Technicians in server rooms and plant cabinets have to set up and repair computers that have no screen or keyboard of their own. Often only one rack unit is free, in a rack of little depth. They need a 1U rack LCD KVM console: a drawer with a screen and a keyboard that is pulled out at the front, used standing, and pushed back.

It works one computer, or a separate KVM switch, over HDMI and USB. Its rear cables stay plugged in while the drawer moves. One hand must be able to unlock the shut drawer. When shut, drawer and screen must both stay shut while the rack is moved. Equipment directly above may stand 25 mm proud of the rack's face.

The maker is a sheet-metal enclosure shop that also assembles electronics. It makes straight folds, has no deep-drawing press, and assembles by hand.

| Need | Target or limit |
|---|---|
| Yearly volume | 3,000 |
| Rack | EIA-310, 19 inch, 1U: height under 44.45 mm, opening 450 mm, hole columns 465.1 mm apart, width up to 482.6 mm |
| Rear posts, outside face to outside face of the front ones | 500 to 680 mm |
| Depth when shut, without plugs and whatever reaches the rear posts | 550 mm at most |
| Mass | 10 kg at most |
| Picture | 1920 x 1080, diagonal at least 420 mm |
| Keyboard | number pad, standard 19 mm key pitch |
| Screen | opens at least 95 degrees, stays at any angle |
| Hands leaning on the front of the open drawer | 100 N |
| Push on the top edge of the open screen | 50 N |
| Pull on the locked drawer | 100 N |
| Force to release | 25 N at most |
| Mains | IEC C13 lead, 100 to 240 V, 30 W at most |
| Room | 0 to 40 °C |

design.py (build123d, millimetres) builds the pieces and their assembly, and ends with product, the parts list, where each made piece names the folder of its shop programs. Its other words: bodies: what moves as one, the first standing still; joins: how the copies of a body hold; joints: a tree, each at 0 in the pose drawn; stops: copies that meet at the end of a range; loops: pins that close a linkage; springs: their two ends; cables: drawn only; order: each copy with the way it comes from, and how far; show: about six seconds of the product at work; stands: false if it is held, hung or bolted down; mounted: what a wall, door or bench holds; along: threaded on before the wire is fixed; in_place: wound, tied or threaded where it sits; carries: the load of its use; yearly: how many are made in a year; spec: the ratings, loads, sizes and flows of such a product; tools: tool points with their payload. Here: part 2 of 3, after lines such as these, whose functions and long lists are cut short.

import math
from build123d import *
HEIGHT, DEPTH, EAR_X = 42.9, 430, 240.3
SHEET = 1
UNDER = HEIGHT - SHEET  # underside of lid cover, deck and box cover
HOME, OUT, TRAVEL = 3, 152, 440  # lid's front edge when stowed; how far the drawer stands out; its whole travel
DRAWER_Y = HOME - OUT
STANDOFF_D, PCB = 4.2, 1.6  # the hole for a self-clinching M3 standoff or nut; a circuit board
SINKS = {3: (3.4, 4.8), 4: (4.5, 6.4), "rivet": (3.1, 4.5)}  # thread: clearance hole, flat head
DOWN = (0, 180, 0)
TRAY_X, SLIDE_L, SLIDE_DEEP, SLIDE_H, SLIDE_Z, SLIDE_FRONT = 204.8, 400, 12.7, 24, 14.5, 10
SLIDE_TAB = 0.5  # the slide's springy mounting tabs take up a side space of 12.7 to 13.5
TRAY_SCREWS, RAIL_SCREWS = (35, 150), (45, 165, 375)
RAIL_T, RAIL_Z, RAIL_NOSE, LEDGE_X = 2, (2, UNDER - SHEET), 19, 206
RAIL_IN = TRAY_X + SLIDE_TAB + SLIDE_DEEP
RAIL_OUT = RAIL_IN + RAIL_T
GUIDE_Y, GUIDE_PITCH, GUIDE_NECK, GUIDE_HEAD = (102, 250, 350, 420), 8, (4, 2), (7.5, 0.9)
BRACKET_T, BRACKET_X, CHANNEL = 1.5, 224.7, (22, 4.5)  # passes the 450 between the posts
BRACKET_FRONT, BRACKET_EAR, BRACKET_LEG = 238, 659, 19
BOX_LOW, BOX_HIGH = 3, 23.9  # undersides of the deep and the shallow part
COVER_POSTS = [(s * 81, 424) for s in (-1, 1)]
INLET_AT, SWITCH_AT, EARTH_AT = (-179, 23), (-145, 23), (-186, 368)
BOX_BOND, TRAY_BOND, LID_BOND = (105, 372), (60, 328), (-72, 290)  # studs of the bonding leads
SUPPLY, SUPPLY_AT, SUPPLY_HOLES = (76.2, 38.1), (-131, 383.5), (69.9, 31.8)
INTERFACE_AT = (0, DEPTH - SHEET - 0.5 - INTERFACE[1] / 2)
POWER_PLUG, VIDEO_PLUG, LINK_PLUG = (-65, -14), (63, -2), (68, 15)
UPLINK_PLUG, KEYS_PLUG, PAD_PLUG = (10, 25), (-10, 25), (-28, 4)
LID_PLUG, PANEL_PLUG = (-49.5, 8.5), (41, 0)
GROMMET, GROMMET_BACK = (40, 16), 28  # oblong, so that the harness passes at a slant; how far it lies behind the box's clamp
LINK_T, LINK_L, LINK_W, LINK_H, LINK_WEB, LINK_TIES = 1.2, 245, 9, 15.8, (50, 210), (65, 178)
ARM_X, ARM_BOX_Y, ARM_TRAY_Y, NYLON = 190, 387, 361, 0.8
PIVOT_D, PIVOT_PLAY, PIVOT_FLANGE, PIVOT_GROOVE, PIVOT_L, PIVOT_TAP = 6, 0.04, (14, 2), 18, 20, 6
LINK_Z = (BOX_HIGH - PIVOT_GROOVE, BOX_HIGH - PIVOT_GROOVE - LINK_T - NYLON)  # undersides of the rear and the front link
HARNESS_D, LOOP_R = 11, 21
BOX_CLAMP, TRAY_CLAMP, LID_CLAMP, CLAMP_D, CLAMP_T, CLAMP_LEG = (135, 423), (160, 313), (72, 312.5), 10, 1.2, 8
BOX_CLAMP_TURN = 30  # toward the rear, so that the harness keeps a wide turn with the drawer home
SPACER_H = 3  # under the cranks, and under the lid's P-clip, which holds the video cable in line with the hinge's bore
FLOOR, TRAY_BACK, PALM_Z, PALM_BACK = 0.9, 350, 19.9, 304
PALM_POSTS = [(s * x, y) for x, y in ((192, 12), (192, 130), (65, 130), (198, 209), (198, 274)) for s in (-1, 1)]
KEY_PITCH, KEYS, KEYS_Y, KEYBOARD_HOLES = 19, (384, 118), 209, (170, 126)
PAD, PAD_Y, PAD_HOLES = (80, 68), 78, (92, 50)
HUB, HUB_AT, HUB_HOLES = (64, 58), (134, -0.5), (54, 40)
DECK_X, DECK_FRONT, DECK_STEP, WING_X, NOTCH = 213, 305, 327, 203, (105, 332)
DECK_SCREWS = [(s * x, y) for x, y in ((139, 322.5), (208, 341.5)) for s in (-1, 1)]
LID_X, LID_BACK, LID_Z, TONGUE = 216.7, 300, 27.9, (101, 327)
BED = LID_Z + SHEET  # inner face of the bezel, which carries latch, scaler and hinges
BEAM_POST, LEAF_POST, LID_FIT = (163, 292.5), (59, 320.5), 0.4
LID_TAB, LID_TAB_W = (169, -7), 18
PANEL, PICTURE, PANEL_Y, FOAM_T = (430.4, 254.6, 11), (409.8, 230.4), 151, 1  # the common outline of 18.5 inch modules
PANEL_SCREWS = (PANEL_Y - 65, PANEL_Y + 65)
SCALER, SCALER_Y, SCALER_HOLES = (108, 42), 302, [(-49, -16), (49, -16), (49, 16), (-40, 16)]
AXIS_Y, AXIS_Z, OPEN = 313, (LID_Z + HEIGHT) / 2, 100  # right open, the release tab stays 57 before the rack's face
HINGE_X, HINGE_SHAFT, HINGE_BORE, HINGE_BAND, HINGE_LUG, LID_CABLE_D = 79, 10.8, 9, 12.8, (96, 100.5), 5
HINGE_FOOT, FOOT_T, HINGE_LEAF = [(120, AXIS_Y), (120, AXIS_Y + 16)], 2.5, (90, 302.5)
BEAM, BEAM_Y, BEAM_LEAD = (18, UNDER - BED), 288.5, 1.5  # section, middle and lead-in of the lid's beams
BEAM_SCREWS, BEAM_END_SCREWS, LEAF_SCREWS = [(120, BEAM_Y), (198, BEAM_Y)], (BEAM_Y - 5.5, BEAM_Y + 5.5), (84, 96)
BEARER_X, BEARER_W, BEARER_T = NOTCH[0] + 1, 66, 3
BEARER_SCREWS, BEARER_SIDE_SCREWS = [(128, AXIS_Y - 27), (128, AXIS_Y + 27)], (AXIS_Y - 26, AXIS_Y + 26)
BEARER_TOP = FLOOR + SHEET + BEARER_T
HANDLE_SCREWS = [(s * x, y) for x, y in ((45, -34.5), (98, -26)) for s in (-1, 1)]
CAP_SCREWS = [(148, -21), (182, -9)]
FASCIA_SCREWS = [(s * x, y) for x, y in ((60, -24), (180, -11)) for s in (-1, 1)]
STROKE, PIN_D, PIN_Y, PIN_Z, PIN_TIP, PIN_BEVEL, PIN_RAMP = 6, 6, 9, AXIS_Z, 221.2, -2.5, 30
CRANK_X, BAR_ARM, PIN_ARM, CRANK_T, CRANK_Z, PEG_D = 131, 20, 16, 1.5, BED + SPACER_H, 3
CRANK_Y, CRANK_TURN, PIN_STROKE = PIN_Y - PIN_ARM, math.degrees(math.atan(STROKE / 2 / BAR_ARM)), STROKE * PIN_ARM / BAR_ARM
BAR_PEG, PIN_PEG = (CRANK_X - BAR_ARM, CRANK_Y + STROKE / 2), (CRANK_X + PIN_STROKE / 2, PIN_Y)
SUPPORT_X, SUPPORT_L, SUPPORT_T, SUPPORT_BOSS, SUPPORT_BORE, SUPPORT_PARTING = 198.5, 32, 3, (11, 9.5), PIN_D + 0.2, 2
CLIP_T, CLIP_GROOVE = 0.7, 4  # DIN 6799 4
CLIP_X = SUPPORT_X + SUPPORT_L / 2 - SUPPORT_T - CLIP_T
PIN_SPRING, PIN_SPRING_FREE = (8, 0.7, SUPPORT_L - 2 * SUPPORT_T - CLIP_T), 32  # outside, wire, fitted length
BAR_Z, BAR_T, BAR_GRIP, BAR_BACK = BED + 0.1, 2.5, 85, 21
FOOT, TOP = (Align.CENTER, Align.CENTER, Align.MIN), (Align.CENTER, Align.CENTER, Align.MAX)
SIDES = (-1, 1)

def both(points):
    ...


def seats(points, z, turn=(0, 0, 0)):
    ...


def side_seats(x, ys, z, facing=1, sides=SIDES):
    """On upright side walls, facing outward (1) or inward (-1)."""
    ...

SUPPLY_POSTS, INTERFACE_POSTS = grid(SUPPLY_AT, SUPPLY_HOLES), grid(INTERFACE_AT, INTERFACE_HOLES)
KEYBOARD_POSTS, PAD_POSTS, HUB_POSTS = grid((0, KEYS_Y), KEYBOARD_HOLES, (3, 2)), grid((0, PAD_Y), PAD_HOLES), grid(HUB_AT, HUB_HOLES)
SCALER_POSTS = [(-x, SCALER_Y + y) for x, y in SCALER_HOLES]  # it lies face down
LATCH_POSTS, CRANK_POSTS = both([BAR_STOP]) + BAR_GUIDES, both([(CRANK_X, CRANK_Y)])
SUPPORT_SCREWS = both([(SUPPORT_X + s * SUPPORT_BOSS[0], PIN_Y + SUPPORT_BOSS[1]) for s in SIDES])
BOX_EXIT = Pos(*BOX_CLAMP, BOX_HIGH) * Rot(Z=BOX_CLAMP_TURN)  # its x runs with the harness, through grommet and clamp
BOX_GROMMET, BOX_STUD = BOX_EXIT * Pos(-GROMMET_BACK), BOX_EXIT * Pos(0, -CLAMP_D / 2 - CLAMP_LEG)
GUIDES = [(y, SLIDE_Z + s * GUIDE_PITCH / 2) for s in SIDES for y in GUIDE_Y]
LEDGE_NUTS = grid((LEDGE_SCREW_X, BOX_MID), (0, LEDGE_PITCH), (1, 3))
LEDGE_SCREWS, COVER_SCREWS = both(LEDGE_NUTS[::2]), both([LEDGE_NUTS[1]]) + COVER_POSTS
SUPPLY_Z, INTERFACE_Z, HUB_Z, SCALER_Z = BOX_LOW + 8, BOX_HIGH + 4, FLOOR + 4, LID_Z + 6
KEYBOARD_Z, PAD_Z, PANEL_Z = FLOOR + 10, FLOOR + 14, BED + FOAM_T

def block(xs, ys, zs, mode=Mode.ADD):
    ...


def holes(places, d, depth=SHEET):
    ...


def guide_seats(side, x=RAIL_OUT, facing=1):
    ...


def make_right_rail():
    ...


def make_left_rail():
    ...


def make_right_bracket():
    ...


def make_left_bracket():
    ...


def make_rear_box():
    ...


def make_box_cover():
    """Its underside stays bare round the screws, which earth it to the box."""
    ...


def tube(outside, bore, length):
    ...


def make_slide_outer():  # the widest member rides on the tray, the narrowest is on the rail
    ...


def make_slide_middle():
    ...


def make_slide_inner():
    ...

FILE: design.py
def make_inlet():
    """IEC 60320 C14 with fuse drawer, snapped into a cut-out of 27.5 x 32."""
    pins = [(-7, 3), (7, 3), (0, 7)]
    with BuildPart() as inlet:
        with BuildSketch():
            RectangleRounded(31, 36, 2)
        extrude(amount=3)
        with BuildSketch():
            RectangleRounded(27.1, 31.6, 2.3)
        extrude(amount=-24)
        with BuildSketch(Plane.XY.offset(3)):
            Polygon((-12.3, -3.3), (12.3, -3.3), (12.3, 8.3), (7.3, 13.3), (-7.3, 13.3), (-12.3, 8.3), align=None)
        extrude(amount=-16.5, mode=Mode.SUBTRACT)
        for pin, length in zip(seats(pins, -14), (13, 13, 16)):  # earth makes first
            with Locations(pin):
                Box(2, 4, length, align=FOOT)
        with Locations(*seats(pins, -24)):
            Box(0.8, 6.3, 8, align=TOP)
        with BuildSketch(Plane.XZ):
            Polygon((13.25, -1.1), (14.75, -1.1), (13.25, -8), align=None)
            mirror(about=Plane.YZ)
        extrude(amount=4, both=True)
        with BuildSketch(Plane.XY.offset(3)):
            with Locations((0, -10.2)):
                Rectangle(24, 8)
                Rectangle(23, 7, mode=Mode.SUBTRACT)
        extrude(amount=-1.5, mode=Mode.SUBTRACT)
    return inlet.part

def make_switch():
    with BuildPart() as housing:
        Box(21, 15, 2, align=FOOT)
        Box(18.9, 12.7, 12.5, align=TOP)
        with BuildSketch(Plane.XZ):
            Polygon((9.4, -0.8), (10.15, -2.9), (9.4, -8), align=None)
            mirror(about=Plane.YZ)
        extrude(amount=2.8, both=True)
        block((-8.45, 8.45), (-5.65, 5.65), (-4.6, 2), Mode.SUBTRACT)
        holes([Location((0, 0, 1), (90, 0, 0))], 1.3, 6.1)
        with Locations((0, 0, -12.5), (7, 0, -12.5)):
            Box(0.8, 4.8, 7.5, align=TOP)
    return housing.part


def make_rocker():
    with BuildPart() as rocker:
        with BuildSketch(Plane.XZ):
            Circle(8.3)
            Polygon((0, 1.3), (8.3, 2.8), (8.3, -2), (-8.3, -2), (-8.3, 2.8), align=None, mode=Mode.INTERSECT)
        extrude(amount=5.5, both=True)
        Cylinder(0.6, 12.1, rotation=(90, 0, 0))
    return rocker.part


def make_ring_terminal():
    with BuildPart() as terminal:
        Cylinder(4, 0.8, align=FOOT)
        block((0, 8), (-2, 2), (0, 0.8))
        Hole(2.15)
        with Locations((12, 0, 2.2)):
            Cylinder(2.15, 10, rotation=(0, 90, 0))
    return terminal.part


def make_grommet():
    with BuildPart() as grommet:
        for z, grow, high, taper in ((0, 5, 2, 0), (0, 0, -SHEET, 0), (-SHEET, 2.4, -2.5, 33)):  # flange, neck, and the lip that is pushed through
            with BuildSketch(Plane.XY.offset(z)):
                SlotOverall(GROMMET[0] + grow, GROMMET[1] + grow)
            extrude(amount=high, taper=taper)
        with BuildSketch():
            SlotOverall(GROMMET[0] - 4, GROMMET[1] - 4)
        extrude(amount=4, both=True, mode=Mode.SUBTRACT)
    return grommet.part


def make_cable_tie():
    back, wide = -LINK_W / 2, LINK_T + HARNESS_D
    with BuildPart() as tie:
        with BuildSketch(Plane.YZ):
            with Locations((back + wide / 2, LINK_H / 2)):
                RectangleRounded(wide + 2, LINK_H + 2, 2)
                RectangleRounded(wide, LINK_H, 1, mode=Mode.SUBTRACT)
        extrude(amount=1.25, both=True)
        with Locations((0, back + wide + 2.3, LINK_H / 2)):
            Box(4.7, 3.6, 5)
    return tie.part


def make_sleeve_tie():
    with BuildPart() as tie:
        Cylinder(HARNESS_D / 2 + 1, 2.5)
        with Locations((HARNESS_D / 2 + 2.3, 0)):
            Box(3.6, 5, 4.7)
        Hole(HARNESS_D / 2)
    return tie.part


def make_p_clip(d):  # screwed shut
    with BuildPart() as clip:
        with BuildSketch(Plane.XZ):
            Rectangle(d / 2 + CLAMP_LEG + 5, 2 * CLAMP_T, align=Align.MIN)
            with Locations((0, d / 2 + CLAMP_T)):
                Circle(d / 2 + CLAMP_T)
                Circle(d / 2, mode=Mode.SUBTRACT)
        extrude(amount=5, both=True)
        fillet(clip.edges().filter_by(Axis.Z).group_by(Axis.X)[-1], 4)
        holes([(d / 2 + CLAMP_LEG, 0)], 4.4, 2 * CLAMP_T)
    return clip.part


def make_bumper():
    with BuildPart() as bumper:
        Cone(6.7, 8, LID_Z - PALM_Z, align=TOP)
    return bumper.part


# ---- Fasteners

def make_guide_stud():
    """A shoulder rivet, as set: the shoulder seats on the rail, and the shank is spun flush into a countersink behind it."""
    shank, spun = SINKS["rivet"]
    with BuildPart() as stud:
        Cylinder(shank / 2, RAIL_T, align=TOP)
        with Locations((0, 0, -RAIL_T)):
            Cone(spun / 2, shank / 2, (spun - shank) / 2, align=FOOT)
        Cylinder(GUIDE_NECK[0] / 2, GUIDE_NECK[1], align=FOOT)
        with Locations((0, 0, GUIDE_NECK[1])):
            Cylinder(GUIDE_HEAD[0] / 2, GUIDE_HEAD[1], align=FOOT)
    return stud.part


def cross_recess(z, d):
    with Locations((0, 0, z)):
        for turn in (0, 90):
            Box(0.8 * d, 0.2 * d, 0.3 * d, rotation=(0, 0, turn), align=TOP, mode=Mode.SUBTRACT)


def flat_screw(d, length):
    head = SINKS[d][1]
    with BuildPart() as screw:
        Cone(d / 2, head / 2, (head - d) / 2, align=TOP)
        Cylinder(d / 2, length, align=TOP)
        cross_recess(0, d)
    return screw.part


def round_screw(d, length, head, high):
    with BuildPart() as screw:
        Cylinder(head / 2, high, align=FOOT)
        fillet(screw.edges().group_by(Axis.Z)[-1], 0.6 * high)
        Cylinder(d / 2, length, align=TOP)
        cross_recess(high, d)
    return screw.part


def make_rivet():
    """As set: its end is rolled over with a tenth of play, and the solid shank doesn't swell in the links."""
    grip = 2 * LINK_T + NYLON + 0.1
    with BuildPart() as rivet:
        with BuildSketch(Plane.XZ):
            with BuildLine():
                Polyline((3.5, 0), (2, 0), (2, -grip), (3, -grip), (3, -grip - 0.8), (1.4, -grip - 0.8), (1.4, -2.8), (0, -2.8), (0, 1.2))
                RadiusArc((0, 1.2), (3.5, 0), 5.7)
            make_face()
        revolve()
    return rivet.part


def make_spring_pin():
    with BuildPart() as pin:
        add(tube(PEG_D, PEG_D - 1.2, 8))
        block((0, PEG_D), (-0.2, 0.2), (0, 8), Mode.SUBTRACT)
    return pin.part


def make_clinch_nut():
    with BuildPart() as nut:
        Cylinder(6.3 / 2, 1.5, align=FOOT)
        Cylinder(STANDOFF_D / 2, 0.9, align=TOP)
        Hole(3 / 2)
    return nut.part


def make_clip():
    with BuildPart() as clip:
        add(tube(9, CLIP_GROOVE, CLIP_T))
        block((0, 5), (-1.7, 1.7), (0, CLIP_T), Mode.SUBTRACT)
    return clip.part


def make_nut():
    with BuildPart() as nut:
        with BuildSketch():
            RegularPolygon(3.5, 6, major_radius=False)
            Circle(2, mode=Mode.SUBTRACT)
        extrude(amount=3.2)
    return nut.part


# ---- Places

DRAWER = Pos(0, DRAWER_Y)
ARM_ENDS = (ARM_BOX_Y, ARM_TRAY_Y + DRAWER_Y)
ARM_SPAN = math.hypot(LINK_L, LINK_W / 2)
ELBOW = (ARM_X - math.sqrt(ARM_SPAN**2 - ((ARM_ENDS[0] - ARM_ENDS[1]) / 2) ** 2), sum(ARM_ENDS) / 2)
STOWED, DRAWN, RIGHT_OUT = (math.degrees(math.asin((ARM_BOX_Y - ARM_TRAY_Y - HOME + out) / 2 / ARM_SPAN)) for out in (0, OUT, TRAVEL))  # half the elbow's angle
LINK_TURN = DRAWN - math.degrees(math.atan(LINK_W / 2 / LINK_L))
LINKS = [Pos(ARM_X, ARM_ENDS[0], LINK_Z[0] + LINK_H) * Rot(Z=180 + LINK_TURN) * Rot(X=180), Pos(ARM_X, ARM_ENDS[1], LINK_Z[1]) * Rot(Z=180 - LINK_TURN)]
REAR_WALL = Rot(90, 0, 0) * Rot(0, 180, 0)
HANDS = (Rot(0, 180, 0), Rot(0, 0, 0))  # left and right copy of a piece that is turned over


def in_drawer(places):
    return [DRAWER * p for p in places]


def on_link(k, along, across=LINK_T + (HARNESS_D - LINK_W) / 2, way=(1, 0, 0)):
    """A point of the harness in link k, with its direction."""
    at = (LINKS[k] * Pos(along, across, LINK_H / 2)).position
    return [("rear link", "front link")[k], tuple(at), tuple((LINKS[k] * Pos(way)).position - LINKS[k].position)]


def drawn(x, y, z):
    """A point of the drawer, as it stands out."""
    return [x, y + DRAWER_Y, z]


def copies(piece, first, last=None):
    return [f"{piece}-{k}" for k in range(first, (last or first) + 1)]


def put(way, *names, **more):
    return {"put": [n for name in names for n in ([name] if isinstance(name, str) else name)], "from": way, "travel": 60, **more}


def made(folder, material, finish, **more):
    return {"folder": folder, "material": material, "finish": finish, **more}


def bought(name, material, finish, grams, *threads, **more):
    return {"bought": name, "material": material, "finish": finish, "grams": grams, "threads": list(threads), **more}


def thread(d, pitch, start, end, male=False):
    return {"male": male, "d": d, "pitch": pitch, "from": list(start), "to": list(end)}


def joint(name, kind, on, at, axis, span, **more):
    return {"name": name, "type": kind, "on": on, "moves": name, "at": list(at), "axis": list(axis), "range": list(span), **more}


def wire(d, colour, *points):
    return {"d": d, "finish": colour, "through": [list(p) for p in points]}


def run(body, *points):
    """Points of a cable on one body, as (x, y, z, direction); on drawer and lid in the drawer's coordinates."""
    return [(body, [x, y, z] if body == "frame" else drawn(x, y, z), way) for x, y, z, way in points]


def plug(board_at, z, at, way, reach, hand=1):
    """The mouth of a plug on a board; hand is -1 for a board that lies face down."""
    return board_at[0] + hand * at[0] + way[0] * reach, board_at[1] + at[1] + way[1] * reach, z + (PCB + 2 if hand > 0 else -1.5), way


UP, BELOW, FRONT, BACK, LEFT, RIGHT = [0, 0, 1], [0, 0, -1], [0, -1, 0], [0, 1, 0], [-1, 0, 0], [1, 0, 0]
STRONG = "steel HC260LA"  # yields at 260 MPa or more
STEEL, PLASTIC, ACETAL, BLACK, ZINC = "steel DC01", "PC-ABS", "acetal (POM)", "#232325 paint", "zinc steel"
SLIDE = "three-member ball-bearing slide 24 x 400, over-travel to 440, with end stops, mounting tabs, lock-out and release lever, 20 kg"
HINGE = "friction torque hinge, hollow shaft with 9 bore, 3.5 N m, with stop at 100 degrees, "
PSU = "open frame power supply 100-240 V to 12 V, 3.3 A, 40 W"
LCD = "TFT LCD panel 18.5 in, 1920 x 1080, 8-bit dual LVDS, side-mounted, LED backlight 12 V 15 W"
SWITCH = "snap-in mains rocker switch 21 x 15, 1-pole, 6 A 250 V"
LOCKED = ", cross recess, with locking patch"
HAND = dict(zip(("Left", "Right"), SIDES))

# Standoffs by their length, and the sheet that each set is pressed into
POSTS = {
    "Interface standoff": (4, "Rear box-1", seats(INTERFACE_POSTS, BOX_HIGH)),
    "Supply standoff": (8, "Rear box-1", seats(SUPPLY_POSTS, BOX_LOW)),
    "Cover standoff": (18, "Rear box-1", seats(COVER_POSTS, BOX_HIGH)),
    "Hub standoff": (4, "Tray-1", in_drawer(seats(HUB_POSTS, FLOOR))),
    "Keyboard standoff": (10, "Tray-1", in_drawer(seats(KEYBOARD_POSTS, FLOOR))),
    "Touchpad standoff": (14, "Tray-1", in_drawer(seats(PAD_POSTS, FLOOR))),
    "Tray standoff": (18, "Tray-1", in_drawer(seats(PALM_POSTS, FLOOR))),
    "Bar guide": (4, "Bezel-1", in_drawer(seats(LATCH_POSTS, LID_Z))),
    "Bezel standoff": (6, "Bezel-1", in_drawer(seats(SCALER_POSTS + CRANK_POSTS, LID_Z))),
}
CLINCH_NUTS = {  # by the sheet that they are pressed into
    **{f"{hand} rail-1": seats([(s * x, y) for x, y in LEDGE_NUTS], RAIL_Z[1] - RAIL_T, DOWN) for hand, s in HAND.items()},
    "Tray-1": in_drawer(seats(DECK_SCREWS, UNDER - SHEET, DOWN)),
    "Lid cover-1": in_drawer(seats(both([LID_TAB]), BED + SHEET)),
}
PIVOTS = [Location((ARM_X, ARM_BOX_Y, BOX_HIGH), DOWN), Pos(ARM_X, ARM_ENDS[1], FLOOR + SHEET)]
ARM_CLIPS = [pivot * Pos(Z=PIVOT_GROOVE) * Rot(Z=-90) for pivot in PIVOTS]

PAN_SCREWS = {  # in the order of their numbers
    "supply": seats(SUPPLY_POSTS, SUPPLY_Z + PCB), "interface": seats(INTERFACE_POSTS, INTERFACE_Z + PCB),
    "tray": in_drawer(seats(HUB_POSTS, HUB_Z + PCB) + seats(KEYBOARD_POSTS, KEYBOARD_Z + 1) + seats(PAD_POSTS, PAD_Z + 1)),
    "scaler": in_drawer(seats(SCALER_POSTS, SCALER_Z + PCB)),
}
PATCH_SCREWS = {"cranks": in_drawer(seats(CRANK_POSTS, SCALER_Z + 0.5)), "feet": in_drawer(seats(both(HINGE_FOOT), BEARER_TOP + FOOT_T))}
LONG_SCREWS = {
    "ledge": seats(LEDGE_SCREWS, UNDER), "cover": seats(COVER_SCREWS, HEIGHT),
    "beams": in_drawer(seats(both(BEAM_SCREWS), LID_Z, DOWN)), "lid": in_drawer(seats(both([BEAM_POST]), HEIGHT)),
    **{hand: in_drawer(side_seats(LID_X, BEAM_END_SCREWS, AXIS_Z, sides=[s])) for hand, s in HAND.items()},
}
FLAT_SCREWS = {
    **{name: [pivot * Pos(Z=-SHEET) * Rot(*DOWN)] for name, pivot in zip(("box pivot", "tray pivot"), PIVOTS)},
    "palm": in_drawer(seats(PALM_POSTS, PALM_Z)), "deck": in_drawer(seats(DECK_SCREWS, HEIGHT)), "bearers": in_drawer(seats(both(BEARER_SCREWS), FLOOR, DOWN)),
    "bezel": in_drawer(seats(both([HINGE_LEAF]), LID_Z, DOWN)), "tabs": in_drawer(seats(both([LID_TAB]), LID_Z, DOWN)), "lid": in_drawer(seats(both([LEAF_POST]), HEIGHT)),
    **{hand: in_drawer(side_seats(LID_X, PANEL_SCREWS, AXIS_Z, sides=[s])) for hand, s in HAND.items()},
}
BOSS_SCREWS = {name: in_drawer(seats(points, z, DOWN)) for name, points, z in (
    ("fascia", FASCIA_SCREWS, FLOOR), ("handle", HANDLE_SCREWS + both(CAP_SCREWS), LID_Z), ("supports", SUPPORT_SCREWS, LID_Z))}
# On the sheet's bare face, turned the way the terminal points: mains earth, then the bonding leads in box, tray and lid
EARTHS = [*seats([EARTH_AT], BOX_LOW + SHEET, (0, 0, 90)), *seats([BOX_BOND], BOX_HIGH + SHEET, (0, 0, 90 + BOX_CLAMP_TURN)),
          *in_drawer(seats([TRAY_BOND], FLOOR + SHEET) + seats([LID_BOND], BED, (0, 0, 90)))]
TERMINALS = [seat * Pos(Z=1) for seat in EARTHS] + [EARTHS[2] * Pos(Z=1.8) * Rot(Z=180)]
CLAMPS = [BOX_EXIT * Rot(Z=90) * Rot(*DOWN), *in_drawer(seats([TRAY_CLAMP], BEARER_TOP, (0, 0, 90)) + seats([LID_CLAMP], BED + SPACER_H, (0, 0, -90)))]
CLAMP_EYES = [clamp * Pos(d / 2 + CLAMP_LEG, 0, 2 * CLAMP_T) for clamp, d in zip(CLAMPS, (CLAMP_D, CLAMP_D, LID_CABLE_D))]


def numbered(piece, sets):
    """The names of the copies in each set."""
    count = iter(range(1, 99))
    return {name: [f"{piece}-{next(count)}" for _ in places] for name, places in sets.items()}


PAN, FLAT, BOSS = numbered("Pan screw", PAN_SCREWS), numbered("Flush screw", FLAT_SCREWS), numbered("Boss screw", BOSS_SCREWS)
PATCH, LONG, NUTS = numbered("Patch screw", PATCH_SCREWS), numbered("Long flush screw", LONG_SCREWS), numbered("Clinch nut", CLINCH_NUTS)
PRESSED = {sheet: [n for name, (_, host, places) in POSTS.items() if host == sheet for n in copies(name, 1, len(places))] for sheet in ("Rear box-1", "Tray-1", "Bezel-1")}
CLINCHED = {"Rear box-1": [*copies("Earth stud", 1, 2), "Clamp stud-1"], "Tray-1": ["Earth stud-3", "Clamp stud-2"], "Bezel-1": ["Earth stud-4", "Clamp stud-3"]}
STUDS = numbered("Guide stud", dict.fromkeys(HAND, GUIDES))
INLET_TAB = [(INLET_AT[0] + x, DEPTH - 32, INLET_AT[1] + z) for x, z in ((7, 3), (-7, 3), (0, 7))]  # live, neutral, earth
SWITCH_TAB = [(SWITCH_AT[0] - x, DEPTH - 20, SWITCH_AT[1]) for x in (7, 0)]
SUPPLY_PIN = [(SUPPLY_AT[0] + s * (SUPPLY[0] - 7) / 2, SUPPLY_AT[1] + y, SUPPLY_Z + PCB + 8) for s in SIDES for y in (4, -4)]  # live, neutral, minus, plus
HARNESS_LOOP = on_link(0, LINK_L + 20, -11, (-0.4, -1, 0))
BOX_RUN, TRAY_RUN, LID_RUN = BOX_HIGH - CLAMP_T - CLAMP_D / 2, BEARER_TOP + CLAMP_T + CLAMP_D / 2, BED + SPACER_H + CLAMP_T + LID_CABLE_D / 2  # z in the clamps
BOX_WAY = list(Plane(BOX_EXIT).x_dir)
HARNESS_IN, HARNESS_OUT = (*(BOX_GROMMET * Pos(-12, 0, 7)).position, [*BOX_WAY[:2], -0.25]), (TRAY_CLAMP[0] - 8, TRAY_CLAMP[1], TRAY_RUN, LEFT)


def lead(k, body, way=1):
    """Where a wire leaves (1) or enters (-1) the barrel of an earth terminal."""
    at, tip = ((TERMINALS[k - 1] * Pos(x, 0, 2.2)).position for x in (16, 17))
    return body, tuple(tip), tuple((tip - at) * way)


def earthing(*sets):
    return [put(UP, [f"{piece}-{k}" for k in sets]) for piece in ("Toothed washer", "Earth terminal", "Earth nut")]


def clamping(way, clamp, k):
    return [put(way, name, travel=15) for name in (clamp, f"Clamp washer-{k}", f"Clamp nut-{k}")]


product = {
    "name": "1U short-depth rack LCD KVM console",
    "yearly": 3000,
    "pieces": {
        "Left rail": made("left_rail", STEEL, BLACK),
        "Right rail": made("right_rail", STEEL, BLACK),
        "Left bracket": made("left_bracket", STEEL, BLACK),
        "Right bracket": made("right_bracket", STEEL, BLACK),
        "Rear box": made("rear_box", "galvanised steel DX51D", ZINC),
        "Box cover": made("box_cover", STEEL, BLACK),
        "Insulator": made("insulator", "PC V0", "black plastic"),
        "Arm link": made("arm_link", "stainless steel 304", "stainless steel"),
        "Arm pivot": made("arm_pivot", "free-cutting steel 11SMnPb30", "nickel"),
        "Tray": made("tray", STRONG, BLACK),
        "Hinge bearer": made("hinge_bearer", "mild steel S235", ZINC),
        "Palm rest": made("palm_rest", STEEL, BLACK),
        "Deck": made("deck", STEEL, BLACK),
        "Lid cover": made("lid_cover", STRONG, BLACK),
        "Bezel": made("bezel", STRONG, BLACK),
        "Lid beam": made("lid_beam", "aluminium 6063-T6", "aluminium"),
        "Panel foam": made("panel_foam", "foam", "black foam"),
        "Handle": made("handle", PLASTIC, "black plastic"),
        "Left cap": made("left_cap", PLASTIC, "black plastic"),
        "Right cap": made("right_cap", PLASTIC, "black plastic"),
        "Fascia": made("fascia", PLASTIC, "black plastic"),
        "Release bar": made("release_bar", PLASTIC, "black plastic"),
        "Crank": made("crank", STEEL, ZINC),
        "Lock pin": made("lock_pin", "free-cutting steel 11SMnPb30", "nickel"),
        "Pin support": made("pin_support", ACETAL, "black plastic"),
        "Pin spring": made("pin_spring", "stainless steel 304", "stainless steel"),
        "Interface board": made("interface_board", "FR4", "green circuit board"),
        "Hub board": made("hub_board", "FR4", "green circuit board"),
        "Scaler board": made("scaler_board", "FR4", "green circuit board"),
        "Slide outer member": bought(SLIDE, ZINC, ZINC, 135, *[thread(4, 0.7, (0, y - SLIDE_FRONT, -SLIDE_TAB), (0, y - SLIDE_FRONT, 3)) for y in TRAY_SCREWS + BEARER_SIDE_SCREWS]),
        "Slide middle member": bought(SLIDE, ZINC, ZINC, 120),
        "Slide inner member": bought(SLIDE, ZINC, ZINC, 75, *[thread(4, 0.7, (0, y, SLIDE_DEEP), (0, y, SLIDE_DEEP - 3)) for y in [v - HOME - SLIDE_FRONT - 1 for v in RAIL_SCREWS]]),
        # The hinge maker fits its stock friction cartridge with brackets to order
        **{f"{hand} hinge base": bought(HINGE + hand.lower(), "steel", "blackened steel", 36) for hand in HAND},
        **{f"{hand} hinge leaf": bought(HINGE + hand.lower(), "steel", "blackened steel", 46,
                                        *[thread(3, 0.5, (s * x, y, z), (s * x, y, z + deep)) for (x, y), z, deep in ((HINGE_LEAF, BED, 5), (LEAF_POST, UNDER, -5))],
                                        *[thread(4, 0.7, *[(s * x, BEAM_Y + BEAM[0] / 2 + y, AXIS_Z) for y in (0, 8.5)]) for x in LEAF_SCREWS]) for hand, s in HAND.items()},
        "Display panel": bought(LCD, "steel and glass", ZINC, 1000,
                                *[thread(3, 0.5, *[(s * (PANEL[0] / 2 - x), y - PANEL_Y, AXIS_Z - PANEL_Z) for x in (0, 3.5)]) for s in SIDES for y in PANEL_SCREWS]),
        "Display glass": bought(LCD, "glass", "#0c1420 plastic", 120),
        "Keyboard": bought("105-key low-profile USB keyboard module with three lock lights, 5 V 0.3 W", "ABS", "#2c2c2e plastic", 420),
        "Touchpad": bought("USB touchpad module with two buttons, 5 V 0.1 W", "ABS", "#3a3a3c plastic", 35),
        "USB socket": bought("USB 2.0 type A socket, right angle, through-hole", "steel", "nickel", 2),
        "Supply board": bought(PSU, "circuit board", "green circuit board", 12),
        "Supply parts": bought(PSU, "ferrite and copper wire", "yellow tape", 60),
        "Mains inlet": bought("IEC appliance inlet C14, 10 A, with fuse 5 x 20 T2A, snap-in, 1 mm panel", "pa6", "black plastic", 17),
        "Switch housing": bought(SWITCH, "pa66", "black plastic", 2.8),
        "Switch rocker": bought(SWITCH, "pa66", "black plastic", 0.9),
        "Earth terminal": bought("uninsulated ring terminal for M4, 1 mm2", "copper, tinned", "tin", 0.6),
        "Grommet": bought("oblong rubber grommet for a slot 40 x 16, bore 36 x 12, 1 mm panel", "rubber", "black rubber", 2.3, flexible=True),
        **{name: bought("cable tie 2.5 x 100, nylon, 80 N", "pa66", "black plastic", 0.3, flexible=True) for name in ("Cable tie", "Sleeve tie")},
        "Harness clamp": bought("nylon P-clip 10 mm, 10 wide, M4, black", "pa6", "black plastic", 0.9, flexible=True),
        "Cable clamp": bought("nylon P-clip 5 mm, 10 wide, M4, black", "pa6", "black plastic", 0.6, flexible=True),
        "Guide stud": bought("flat-head shoulder rivet, shank 3, shoulder 4 x 2, head 7.5", "steel", "blackened steel", 0.7, set=True),
        "Flush screw": bought("flat small-head screw M3 x 4" + LOCKED, "steel", ZINC, 0.25, thread(3, 0.5, (0, 0, -0.9), (0, 0, -4), True)),
        "Long flush screw": bought("flat small-head screw M3 x 6" + LOCKED, "steel", ZINC, 0.35, thread(3, 0.5, (0, 0, -0.9), (0, 0, -6), True)),
        "Patch screw": bought("pan head screw M3 x 5" + LOCKED, "steel", ZINC, 0.6, thread(3, 0.5, (0, 0, 0), (0, 0, -5), True)),
        "Slide screw": bought("low pan head screw M4 x 4" + LOCKED, "steel", ZINC, 1, thread(4, 0.7, (0, 0, 0), (0, 0, -4), True)),
        "Bearer screw": bought("low pan head screw M4 x 7" + LOCKED, "steel", ZINC, 1.2, thread(4, 0.7, (0, 0, 0), (0, 0, -7), True)),
        "Leaf screw": bought("flat small-head screw M4 x 25" + LOCKED, "steel", ZINC, 2.1, thread(4, 0.7, (0, 0, -1.2), (0, 0, -25), True)),
        "Rail screw": bought("flat small-head screw M4 x 5" + LOCKED, "steel", "blackened steel", 0.55, thread(4, 0.7, (0, 0, -1.2), (0, 0, -5), True)),
        "Boss screw": bought("flat small-head thread-forming screw for plastics 3 x 7, cross recess", "steel", "blackened steel", 0.35, thread(3, -1.3, (0, 0, -0.9), (0, 0, -7), True)),
        "Spacer": bought("round spacer M4 x 3, bore 4.3, outside 8, nylon", "nylon", "white nylon", 0.1),
        "Toothed washer": bought("toothed lock washer M4, DIN 6798 A", "steel", ZINC, 0.2),
        "Elbow rivet": bought("semi-tubular rivet 4 x 6, oval head, steel, grips 3.6", ZINC, ZINC, 0.7, set=True),
        "Pin peg": bought("slotted spring pin ISO 8752 3 x 8, heavy duty, 6.32 kN", "spring steel", "oiled spring steel", 0.27, flexible=True),
        "Bumper": {"bought": "FOOT 16x8"},
        "Pan screw": {"bought": "ISO7045 M3x5"},
        "Washer": {"bought": "ISO7089 M3"},
        "Nylon washer": {"bought": "NYLON M4"},
        "Earth stud": {"bought": "STUD M4x10"},
        "Earth nut": {"bought": "ISO4032 M4"},
        "Clamp stud": {"bought": "STUD M4x12"},
        "Clamp washer": {"bought": "ISO7089 M4"},
        "Clamp nut": {"bought": "ISO4032 M4"},
        "Clinch nut": {"bought": "CLINCH M3"},
        "E-clip": {"bought": "DIN6799 4"},
        **{name: {"bought": f"STANDOFF M3x{length}"} for name, (length, _, _) in POSTS.items()},
    },
    "bodies": {
        "frame": ["Left rail-1", "Right rail-1", "Rear box-1"],
        "left bracket": ["Left bracket-1"], "right bracket": ["Right bracket-1"], "rocker": ["Switch rocker-1"],
        "middle": copies("Slide middle member", 1, 2),
        "drawer": ["Tray-1", "Palm rest-1", "Deck-1", "Fascia-1", "Keyboard-1", "Touchpad-1", "Hub board-1", "USB socket-1", "Arm pivot-2", "E-clip-4",
                   "Left hinge base-1", "Right hinge base-1", *[n for piece in ("Slide outer member", "Hinge bearer") for n in copies(piece, 1, 2)],
                   "Harness clamp-2", "Clamp washer-2", "Clamp nut-2", "Toothed washer-3", "Earth terminal-3", "Earth terminal-5", "Earth nut-3",
                   *copies("Slide screw", 1, 4), *copies("Bearer screw", 1, 4), *BOSS["fascia"], *PRESSED["Tray-1"], *CLINCHED["Tray-1"], *NUTS["Tray-1"], *PAN["tray"], *PATCH["feet"],
                   *[n for name in ("tray pivot", "palm", "deck", "bearers") for n in FLAT[name]]],
        "lid": ["Bezel-1", "Lid cover-1", "Handle-1", "Left cap-1", "Right cap-1", "Display panel-1", "Display glass-1", "Panel foam-1", "Scaler board-1",
                "Left hinge leaf-1", "Right hinge leaf-1", *[n for piece in ("Lid beam", "Pin support", "Pin spring", "Bumper") for n in copies(piece, 1, 2)], *copies("Spacer", 1, 3),
                "Cable clamp-1", "Clamp washer-3", "Clamp nut-3", "Toothed washer-4", "Earth terminal-4", "Earth nut-4", *copies("Washer", 1, 6), *copies("Leaf screw", 1, 4),
                *BOSS["handle"], *BOSS["supports"], *PRESSED["Bezel-1"], *CLINCHED["Bezel-1"], *NUTS["Lid cover-1"], *PAN["scaler"], *PATCH["cranks"],
                *[n for name in ("beams", "lid", *HAND) for n in LONG[name]], *[n for name in ("bezel", "tabs", "lid", *HAND) for n in FLAT[name]]],
        "release": ["Release bar-1"],
        **{f"{hand} crank": [f"Crank-{k}"] for k, hand in enumerate(HAND, 1)},
        **{f"{hand} pin": [f"Lock pin-{k}", f"Pin peg-{k}", f"E-clip-{k}"] for k, hand in enumerate(HAND, 1)},
        "rear link": ["Arm link-1", "Sleeve tie-1", *copies("Cable tie", 1, 2), *copies("Elbow rivet", 1, 2), *copies("Nylon washer", 1, 2)],
        "front link": ["Arm link-2", *copies("Cable tie", 3, 4)],
    },
    "joins": [
        *[[post, sheet, "press"] for sheet, posts in (*PRESSED.items(), *NUTS.items(), *CLINCHED.items()) for post in posts],
        *[[stud, f"{hand} rail-1", "stake"] for hand, studs in STUDS.items() for stud in studs],
        *[[f"Pin peg-{k}", f"Lock pin-{k}", "press"] for k in (1, 2)],
        *[[f"Cable tie-{k + 1}", f"Arm link-{k // 2 + 1}", "tie"] for k in range(4)],
        ["Mains inlet-1", "Rear box-1", "snap"], ["Switch housing-1", "Rear box-1", "snap"],
        *[[stuck, "Bezel-1", "glue"] for stuck in ("Bumper-1", "Bumper-2", "Panel foam-1")], ["Panel foam-1", "Display panel-1", "glue"], ["Insulator-1", "Rear box-1", "glue"],  # self-adhesive
        ["USB socket-1", "Hub board-1", "solder"],
    ],

    "joints": [
        joint("middle", "slide", "frame", (RAIL_IN, 200, SLIDE_Z), FRONT, (0, TRAVEL / 2)),
        joint("drawer", "slide", "middle", (TRAY_X, 100, SLIDE_Z), FRONT, (-OUT, TRAVEL / 2 - OUT), after={"release": STROKE}),
        # 7 N m, and 5.6 at the low end of their tolerance, hold the lid's 5 N m when it is level. Both hinges hold and stop it; one is named
        joint("lid", "hinge", "drawer", drawn(0, AXIS_Y, AXIS_Z), LEFT, (0, OPEN), after={"middle": TRAVEL / 2, "drawer": TRAVEL / 2 - OUT},
              holds_by=["Right hinge leaf-1", "Right hinge base-1"]),
        joint("release", "slide", "lid", drawn(0, 0, BAR_Z), FRONT, (0, STROKE)),
        *[joint(f"{hand} crank", "hinge", "lid", drawn(s * CRANK_X, CRANK_Y, CRANK_Z), (0, 0, s), (0, 2 * CRANK_TURN)) for hand, s in HAND.items()],
        *[joint(f"{hand} pin", "slide", "lid", drawn(s * SUPPORT_X, PIN_Y, PIN_Z), (-s, 0, 0), (0, PIN_STROKE)) for hand, s in HAND.items()],
        joint("rear link", "hinge", "frame", (ARM_X, ARM_BOX_Y, LINK_Z[0]), UP, (STOWED - DRAWN, RIGHT_OUT - DRAWN)),
        joint("front link", "hinge", "rear link", (*ELBOW, LINK_Z[0]), BELOW, (2 * (STOWED - DRAWN), 2 * (RIGHT_OUT - DRAWN))),
        # A bracket is set by its rack screws; within this range two pairs of studs carry it, and beyond it comes off
        *[joint(f"{hand.lower()} bracket", "slide", "frame", (s * BRACKET_X, GUIDE_Y[1], SLIDE_Z), BACK, (RAIL_T + 1 - BRACKET_FRONT, GUIDE_Y[2] - 5 - BRACKET_FRONT), comes_out=True) for hand, s in HAND.items()],
        joint("rocker", "hinge", "frame", (SWITCH_AT[0], DEPTH + 1, SWITCH_AT[1]), UP, (-20, 0)),
    ],
    "stops": [
        {"joint": "lid", "at": 0, "between": ["Bumper-2", "Palm rest-1"]},
        {"joint": "lid", "at": OPEN, "between": ["Right hinge leaf-1", "Right hinge base-1"]},
        *[{"joint": "release", "at": at, "between": ["Release bar-1", "Bar guide-1"]} for at in (0, STROKE)],
    ],
    "loops": [
        {"between": ["front link", "drawer"], "at": drawn(ARM_X, ARM_TRAY_Y, LINK_Z[1]), "axis": UP},
        *[{"between": [f"{hand} crank", body], "type": "slot", "at": drawn(s * x, y, CRANK_Z), "axis": UP, "along": [s * (x - CRANK_X), y - CRANK_Y, 0]}
          for hand, s in HAND.items() for body, (x, y) in (("release", BAR_PEG), (f"{hand} pin", PIN_PEG))],
    ],

    "springs": [  # through the cranks they return the release bar too
        *[{"copy": f"Pin spring-{k}", "from": ["lid", drawn(s * (CLIP_X - PIN_SPRING[2]), PIN_Y, PIN_Z)], "to": [f"{hand} pin", drawn(s * CLIP_X, PIN_Y, PIN_Z)]}
          for k, (hand, s) in enumerate(HAND.items(), 1)],
    ],
    "cables": [
        wire(2, "brown plastic", *run("frame", (*INLET_TAB[0], FRONT), (-166, 396, 30, RIGHT), (*SWITCH_TAB[0], BACK))),
        wire(2, "brown plastic", *run("frame", (*SWITCH_TAB[1], FRONT), (-155, 400, 35, LEFT), (*SUPPLY_PIN[0], BELOW))),
        wire(2, "blue plastic", *run("frame", (*INLET_TAB[1], FRONT), (-176, 382, 30, RIGHT), (*SUPPLY_PIN[1], BELOW))),
        wire(2.4, "green-yellow plastic", *run("frame", (*INLET_TAB[2], FRONT), (EARTH_AT[0], 391, 18, BELOW)), lead(1, "frame", -1)),
        *[wire(1.8, colour, *run("frame", (*pin, UP), plug(INTERFACE_AT, INTERFACE_Z, (POWER_PLUG[0], POWER_PLUG[1] + y), RIGHT, -1)))
          for colour, pin, y in zip(("black plastic", "red plastic"), SUPPLY_PIN[2:], (1.25, -1.25))],
        *[wire(d, "black plastic", *run("frame", plug(INTERFACE_AT, INTERFACE_Z, at, RIGHT, 2), HARNESS_IN)) for d, at in ((LID_CABLE_D, VIDEO_PLUG), (3.5, LINK_PLUG))],
        # Bonding leads: from the box along the harness to the tray, and from there through the left hinge to the lid
        wire(2.4, "green-yellow plastic", lead(2, "frame"), *run("frame", HARNESS_IN)),
        wire(2.4, "green-yellow plastic", *run("drawer", HARNESS_OUT, (136, NOTCH[1], 10, [-1, 1, 0]), (BEARER_X, NOTCH[1] + 8, 8, LEFT)), lead(3, "drawer", -1)),
        wire(2.4, "green-yellow plastic", lead(5, "drawer"), *run("drawer", (-BEARER_X, NOTCH[1] + 8, 10, LEFT), (-135, 327, 24, FRONT), (-BEARER_X - 6, AXIS_Y, AXIS_Z, RIGHT)),
             *run("lid", (-HINGE_X, AXIS_Y, AXIS_Z, RIGHT)), lead(4, "lid", -1)),
        # The braid holds the lid's and the tray's cable and the bonding lead, which run on uncut at both its ends
        # Between each clamp and the next tie it lies in a free half turn beside the pivot, 150 long under the box and 125 in the tray, which shifts as the link swings: nothing is drawn through
        wire(HARNESS_D, "black braid", *run("frame", HARNESS_IN, (*BOX_CLAMP, BOX_RUN, BOX_WAY), (ARM_X - LOOP_R, DEPTH + 5, BOX_RUN - 1, RIGHT), (ARM_X, DEPTH + 5 - LOOP_R, BOX_RUN - 3, FRONT)),
             on_link(0, LINK_TIES[0]), on_link(0, LINK_TIES[1]), on_link(0, LINK_L, 14), HARNESS_LOOP, on_link(1, LINK_L - 30, 9, LEFT), on_link(1, LINK_TIES[1], way=LEFT), on_link(1, LINK_TIES[0], way=LEFT),
             *run("drawer", (ARM_X - 5, TRAY_CLAMP[1] + LOOP_R, TRAY_RUN + 1, FRONT), (*TRAY_CLAMP, TRAY_RUN, LEFT), HARNESS_OUT)),
        # Its plug passes the hinge's bore end on. The lid's turn twists the 80 between the two clamps
        wire(LID_CABLE_D, "black plastic", *run("drawer", HARNESS_OUT, (BEARER_X + 4, AXIS_Y, AXIS_Z - 1.5, LEFT)),
             *run("lid", (*LID_CLAMP, LID_RUN, LEFT), plug((0, SCALER_Y), SCALER_Z, LID_PLUG, LEFT, -2.6, -1))),
        wire(2.5, "white plastic", *run("lid", plug((0, SCALER_Y), SCALER_Z, PANEL_PLUG, LEFT, 2.8, -1), (-58, SCALER_Y - 3, 32, [-1, -1, 0]), (-63, PANEL_Y + PANEL[1] / 2, 34, FRONT))),
        wire(3.5, "black plastic", *run("drawer", HARNESS_OUT, (137, PALM_BACK - 8, 8, FRONT), (144, 130, 6, FRONT), plug(HUB_AT, HUB_Z, UPLINK_PLUG, FRONT, -2))),
        wire(3, "grey plastic", *run("drawer", (124, KEYS_Y - KEYS[1] / 2 - 8, KEYBOARD_Z, FRONT), plug(HUB_AT, HUB_Z, KEYS_PLUG, FRONT, -2))),
        wire(3, "grey plastic", *run("drawer", (PAD_HOLES[0] / 2 + 4, PAD_Y, PAD_Z, RIGHT), plug(HUB_AT, HUB_Z, PAD_PLUG, RIGHT, -2))),
    ],
    "order": [  # cables are laid and plugged before the piece that covers them goes on, and the ties are closed over the harness
        {"group": "box", "steps": [
            put(UP, "Rear box-1"), put(BELOW, PRESSED["Rear box-1"], copies("Earth stud", 1, 2)), put(UP, "Clamp stud-1"), put(BELOW, "Arm pivot-1"), put(UP, FLAT["box pivot"], "Grommet-1"),
            *earthing(1, 2), put(UP, "Insulator-1"), put(UP, "Supply board-1", "Supply parts-1"), {"put": ["Interface board-1"], "path": [[0, -5, 0], [0, 0, 40]]},
            put(UP, PAN["supply"], PAN["interface"]), put(BACK, "Mains inlet-1"), put(BACK, "Switch housing-1", "Switch rocker-1")]},
        *[{"group": f"{hand} rail", "steps": [
            put(UP, f"{hand} rail-1"), put([s, 0, 0], STUDS[hand]), put(BELOW, NUTS[f"{hand} rail-1"]), put([-s, 0, 0], *[f"Slide {part} member-{k}" for part in ("inner", "middle", "outer")]),
            put([s, 0, 0], copies("Rail screw", 3 * k - 2, 3 * k))]} for k, (hand, s) in enumerate(HAND.items(), 1)],
        *[{"group": f"{hand} lock", "steps": [
            put(UP, f"Pin support-{k}"), put(UP, f"Pin spring-{k}"), put([s, 0, 0], f"Lock pin-{k}", travel=110), put(UP, f"E-clip-{k}"), put(UP, f"Pin peg-{k}")]}
          for k, (hand, s) in enumerate(HAND.items(), 1)],
        *[{"group": f"{hand} hinge", "steps": [put(UP, f"{hand} hinge leaf-1", f"{hand} hinge base-1"), put(FRONT, f"Lid beam-{k}"), put(FRONT, copies("Leaf screw", 2 * k - 1, 2 * k))]}
          for k, hand in enumerate(HAND, 1)],
        {"group": "cover", "steps": [
            put(UP, "Lid cover-1"), put(UP, NUTS["Lid cover-1"]), put(BELOW, "Display panel-1", "Display glass-1"), put(BELOW, copies("Washer", 3, 6)), put(LEFT, FLAT["Left"]), put(RIGHT, FLAT["Right"])]},
        {"group": "lid", "steps": [
            put(UP, "Bezel-1"), put(BELOW, PRESSED["Bezel-1"], CLINCHED["Bezel-1"]), *earthing(4), put(UP, "Spacer-3"), *clamping(UP, "Cable clamp-1", 3),
            put(UP, "Release bar-1", copies("Spacer", 1, 2)), put(UP, copies("Crank", 1, 2)),
            put(UP, copies("Washer", 1, 2)), put(UP, PATCH["cranks"]), put(UP, "@Left lock"), put(UP, "@Right lock"), put(UP, "@Left hinge"), put(UP, "@Right hinge"),
            put(BELOW, BOSS["supports"], FLAT["bezel"], LONG["beams"]), put(UP, "Panel foam-1", "Scaler board-1"), put(UP, PAN["scaler"]),
            put(UP, "@cover"), put(UP, FLAT["lid"], LONG["lid"]), put(BELOW, FLAT["tabs"]), put(LEFT, LONG["Left"]), put(RIGHT, LONG["Right"]),
            put(UP, "Handle-1"), put(UP, "Left cap-1", "Right cap-1"), put(BELOW, BOSS["handle"], copies("Bumper", 1, 2))]},
        {"group": "hub", "steps": [put(UP, "Hub board-1"), put(UP, "USB socket-1")]},
        {"group": "arm", "steps": [
            put(UP, "Arm link-1"), put(FRONT, "Arm link-2"), put(LEFT, copies("Nylon washer", 1, 2)), put(UP, "Elbow rivet-1"), put(BELOW, "Elbow rivet-2"),
            {"put": copies("Cable tie", 1, 4), "in_place": "tied"}]},
        put(UP, "Tray-1"), put(BELOW, PRESSED["Tray-1"], CLINCHED["Tray-1"]), put(BELOW, NUTS["Tray-1"], travel=10),
        {"put": copies("Hinge bearer", 1, 2), "path": [[0, 0, 19], [0, -40, 0], [0, 0, 60]]}, put(UP, "Arm pivot-2"), put(BELOW, FLAT["bearers"], FLAT["tray pivot"]),
        *[step for k, (hand, s) in enumerate(HAND.items(), 1) for step in (
            put([s, 0, 0], f"@{hand} rail"), {"put": copies("Slide screw", 2 * k - 1, 2 * k) + copies("Bearer screw", 2 * k - 1, 2 * k), "path": [[-20 * s, 0, 0], [0, -20, 0], [0, 0, 60]]})],
        put(UP, "@hub"), put(UP, "Keyboard-1", "Touchpad-1"), put(UP, PAN["tray"]), put(FRONT, "Fascia-1"), put(BELOW, BOSS["fascia"]),
        *earthing(3)[:2], put(UP, "Earth terminal-5"), put(UP, "Earth nut-3"), put(UP, "@arm"), put(BACK, "E-clip-4"), *clamping(UP, "Harness clamp-2", 2),
        put(UP, "Palm rest-1"), put(UP, FLAT["palm"]), put(UP, "@lid"), put(UP, PATCH["feet"]), put(UP, "Deck-1"), put(UP, FLAT["deck"]),
        put(UP, "@box"), put(UP, LONG["ledge"]), put(BACK, "E-clip-3"), *clamping(BELOW, "Harness clamp-1", 1), {"put": ["Sleeve tie-1"], "in_place": "tied"},
        put(UP, "Box cover-1"), put(UP, LONG["cover"]),
        put(BACK, "Left bracket-1", "Right bracket-1", travel=200),
    ],
    "show": [
        {"move": {"drawer": TRAVEL / 2 - OUT, "middle": TRAVEL / 2}, "seconds": 1.2},
        {"move": {"lid": OPEN}, "seconds": 1.3},
        {"light": True, "seconds": 1},
        {"light": False, "move": {"lid": 0}, "seconds": 1},
        {"move": {"release": STROKE}, "seconds": 0.3},
        {"move": {"drawer": -OUT, "middle": 0}, "seconds": 1.3},
        {"move": {"release": 0}, "seconds": 0.3},
    ],
    "carries": [{"on": ["Palm rest-1"], "newtons": 100}],
    "stands": False,
    "mounted": ["Left rail-1", "Right rail-1"],  # the brackets are screwed to the rear posts too, once they are set
    "spec": {
        "size": [2 * EAR_X, None, HEIGHT], "grams": 9000, "volts": 230, "watts": 24,
        "mates": [["Left rail-1", "rack 19 1U"], ["Mains inlet-1", "C14"]],
        "swap": {"pull": FRONT, "grip": "Handle-1", "tools": True},
        "work": [{"drive": "release", "by": "finger", "out": "Right pin", "travel": PIN_STROKE}],
    },
}

if __name__ == "__main__":
    def many(part, places):
        return [p * part for p in places]

    def standoffs(name):
        return many(tube(STANDOFF_D, 3, POSTS[name][0]), POSTS[name][2])

    def pair(part, x, y, z, turn=Rot()):
        """Left and right copy in the drawer; the left one is turned over."""
        return [DRAWER * Pos(s * x, y, z) * hand * turn * part for s, hand in zip(SIDES, HANDS)]

    assembly = Compound(children=[
        make_left_rail(),  # Left rail-1
        make_right_rail(),  # Right rail-1
        make_left_bracket(),  # Left bracket-1
        make_right_bracket(),  # Right bracket-1
        *many(make_guide_stud(), guide_seats(-1) + guide_seats(1)),  # Guide stud
        *many(make_slide_inner(), side_seats(TRAY_X + SLIDE_TAB, [HOME + SLIDE_FRONT + 1], SLIDE_Z)),  # Slide inner member
        *many(make_slide_middle(), side_seats(TRAY_X + SLIDE_TAB, [HOME + SLIDE_FRONT + 1], SLIDE_Z)),  # Slide middle member
        *many(make_slide_outer(), in_drawer(side_seats(TRAY_X + SLIDE_TAB, [SLIDE_FRONT], SLIDE_Z))),  # Slide outer member
        *many(flat_screw(4, 5), side_seats(RAIL_OUT, RAIL_SCREWS, SLIDE_Z)),  # Rail screw
        *many(round_screw(4, 4, 7.6, 2.2), in_drawer(side_seats(TRAY_X - SHEET, TRAY_SCREWS, SLIDE_Z, -1))),  # Slide screw
        *many(round_screw(4, 7, 7.6, 2.2), in_drawer(side_seats(TRAY_X - SHEET - BEARER_T, BEARER_SIDE_SCREWS, SLIDE_Z, -1))),  # Bearer screw
        make_rear_box(),  # Rear box-1
        make_box_cover(),  # Box cover-1
        Pos(INLET_AT[0], DEPTH, INLET_AT[1]) * REAR_WALL * make_inlet(),  # Mains inlet-1
        Pos(SWITCH_AT[0], DEPTH, SWITCH_AT[1]) * REAR_WALL * make_switch(),  # Switch housing-1
        Pos(SWITCH_AT[0], DEPTH + 1, SWITCH_AT[1]) * REAR_WALL * Rot(Y=10) * make_rocker(),  # Switch rocker-1
        *many(tube(4, 0, 10), [seat * Pos(Z=-SHEET) for seat in EARTHS]),  # Earth stud
        *many(tube(8, 4.3, 1), EARTHS),  # Toothed washer
        *many(make_ring_terminal(), TERMINALS),  # Earth terminal
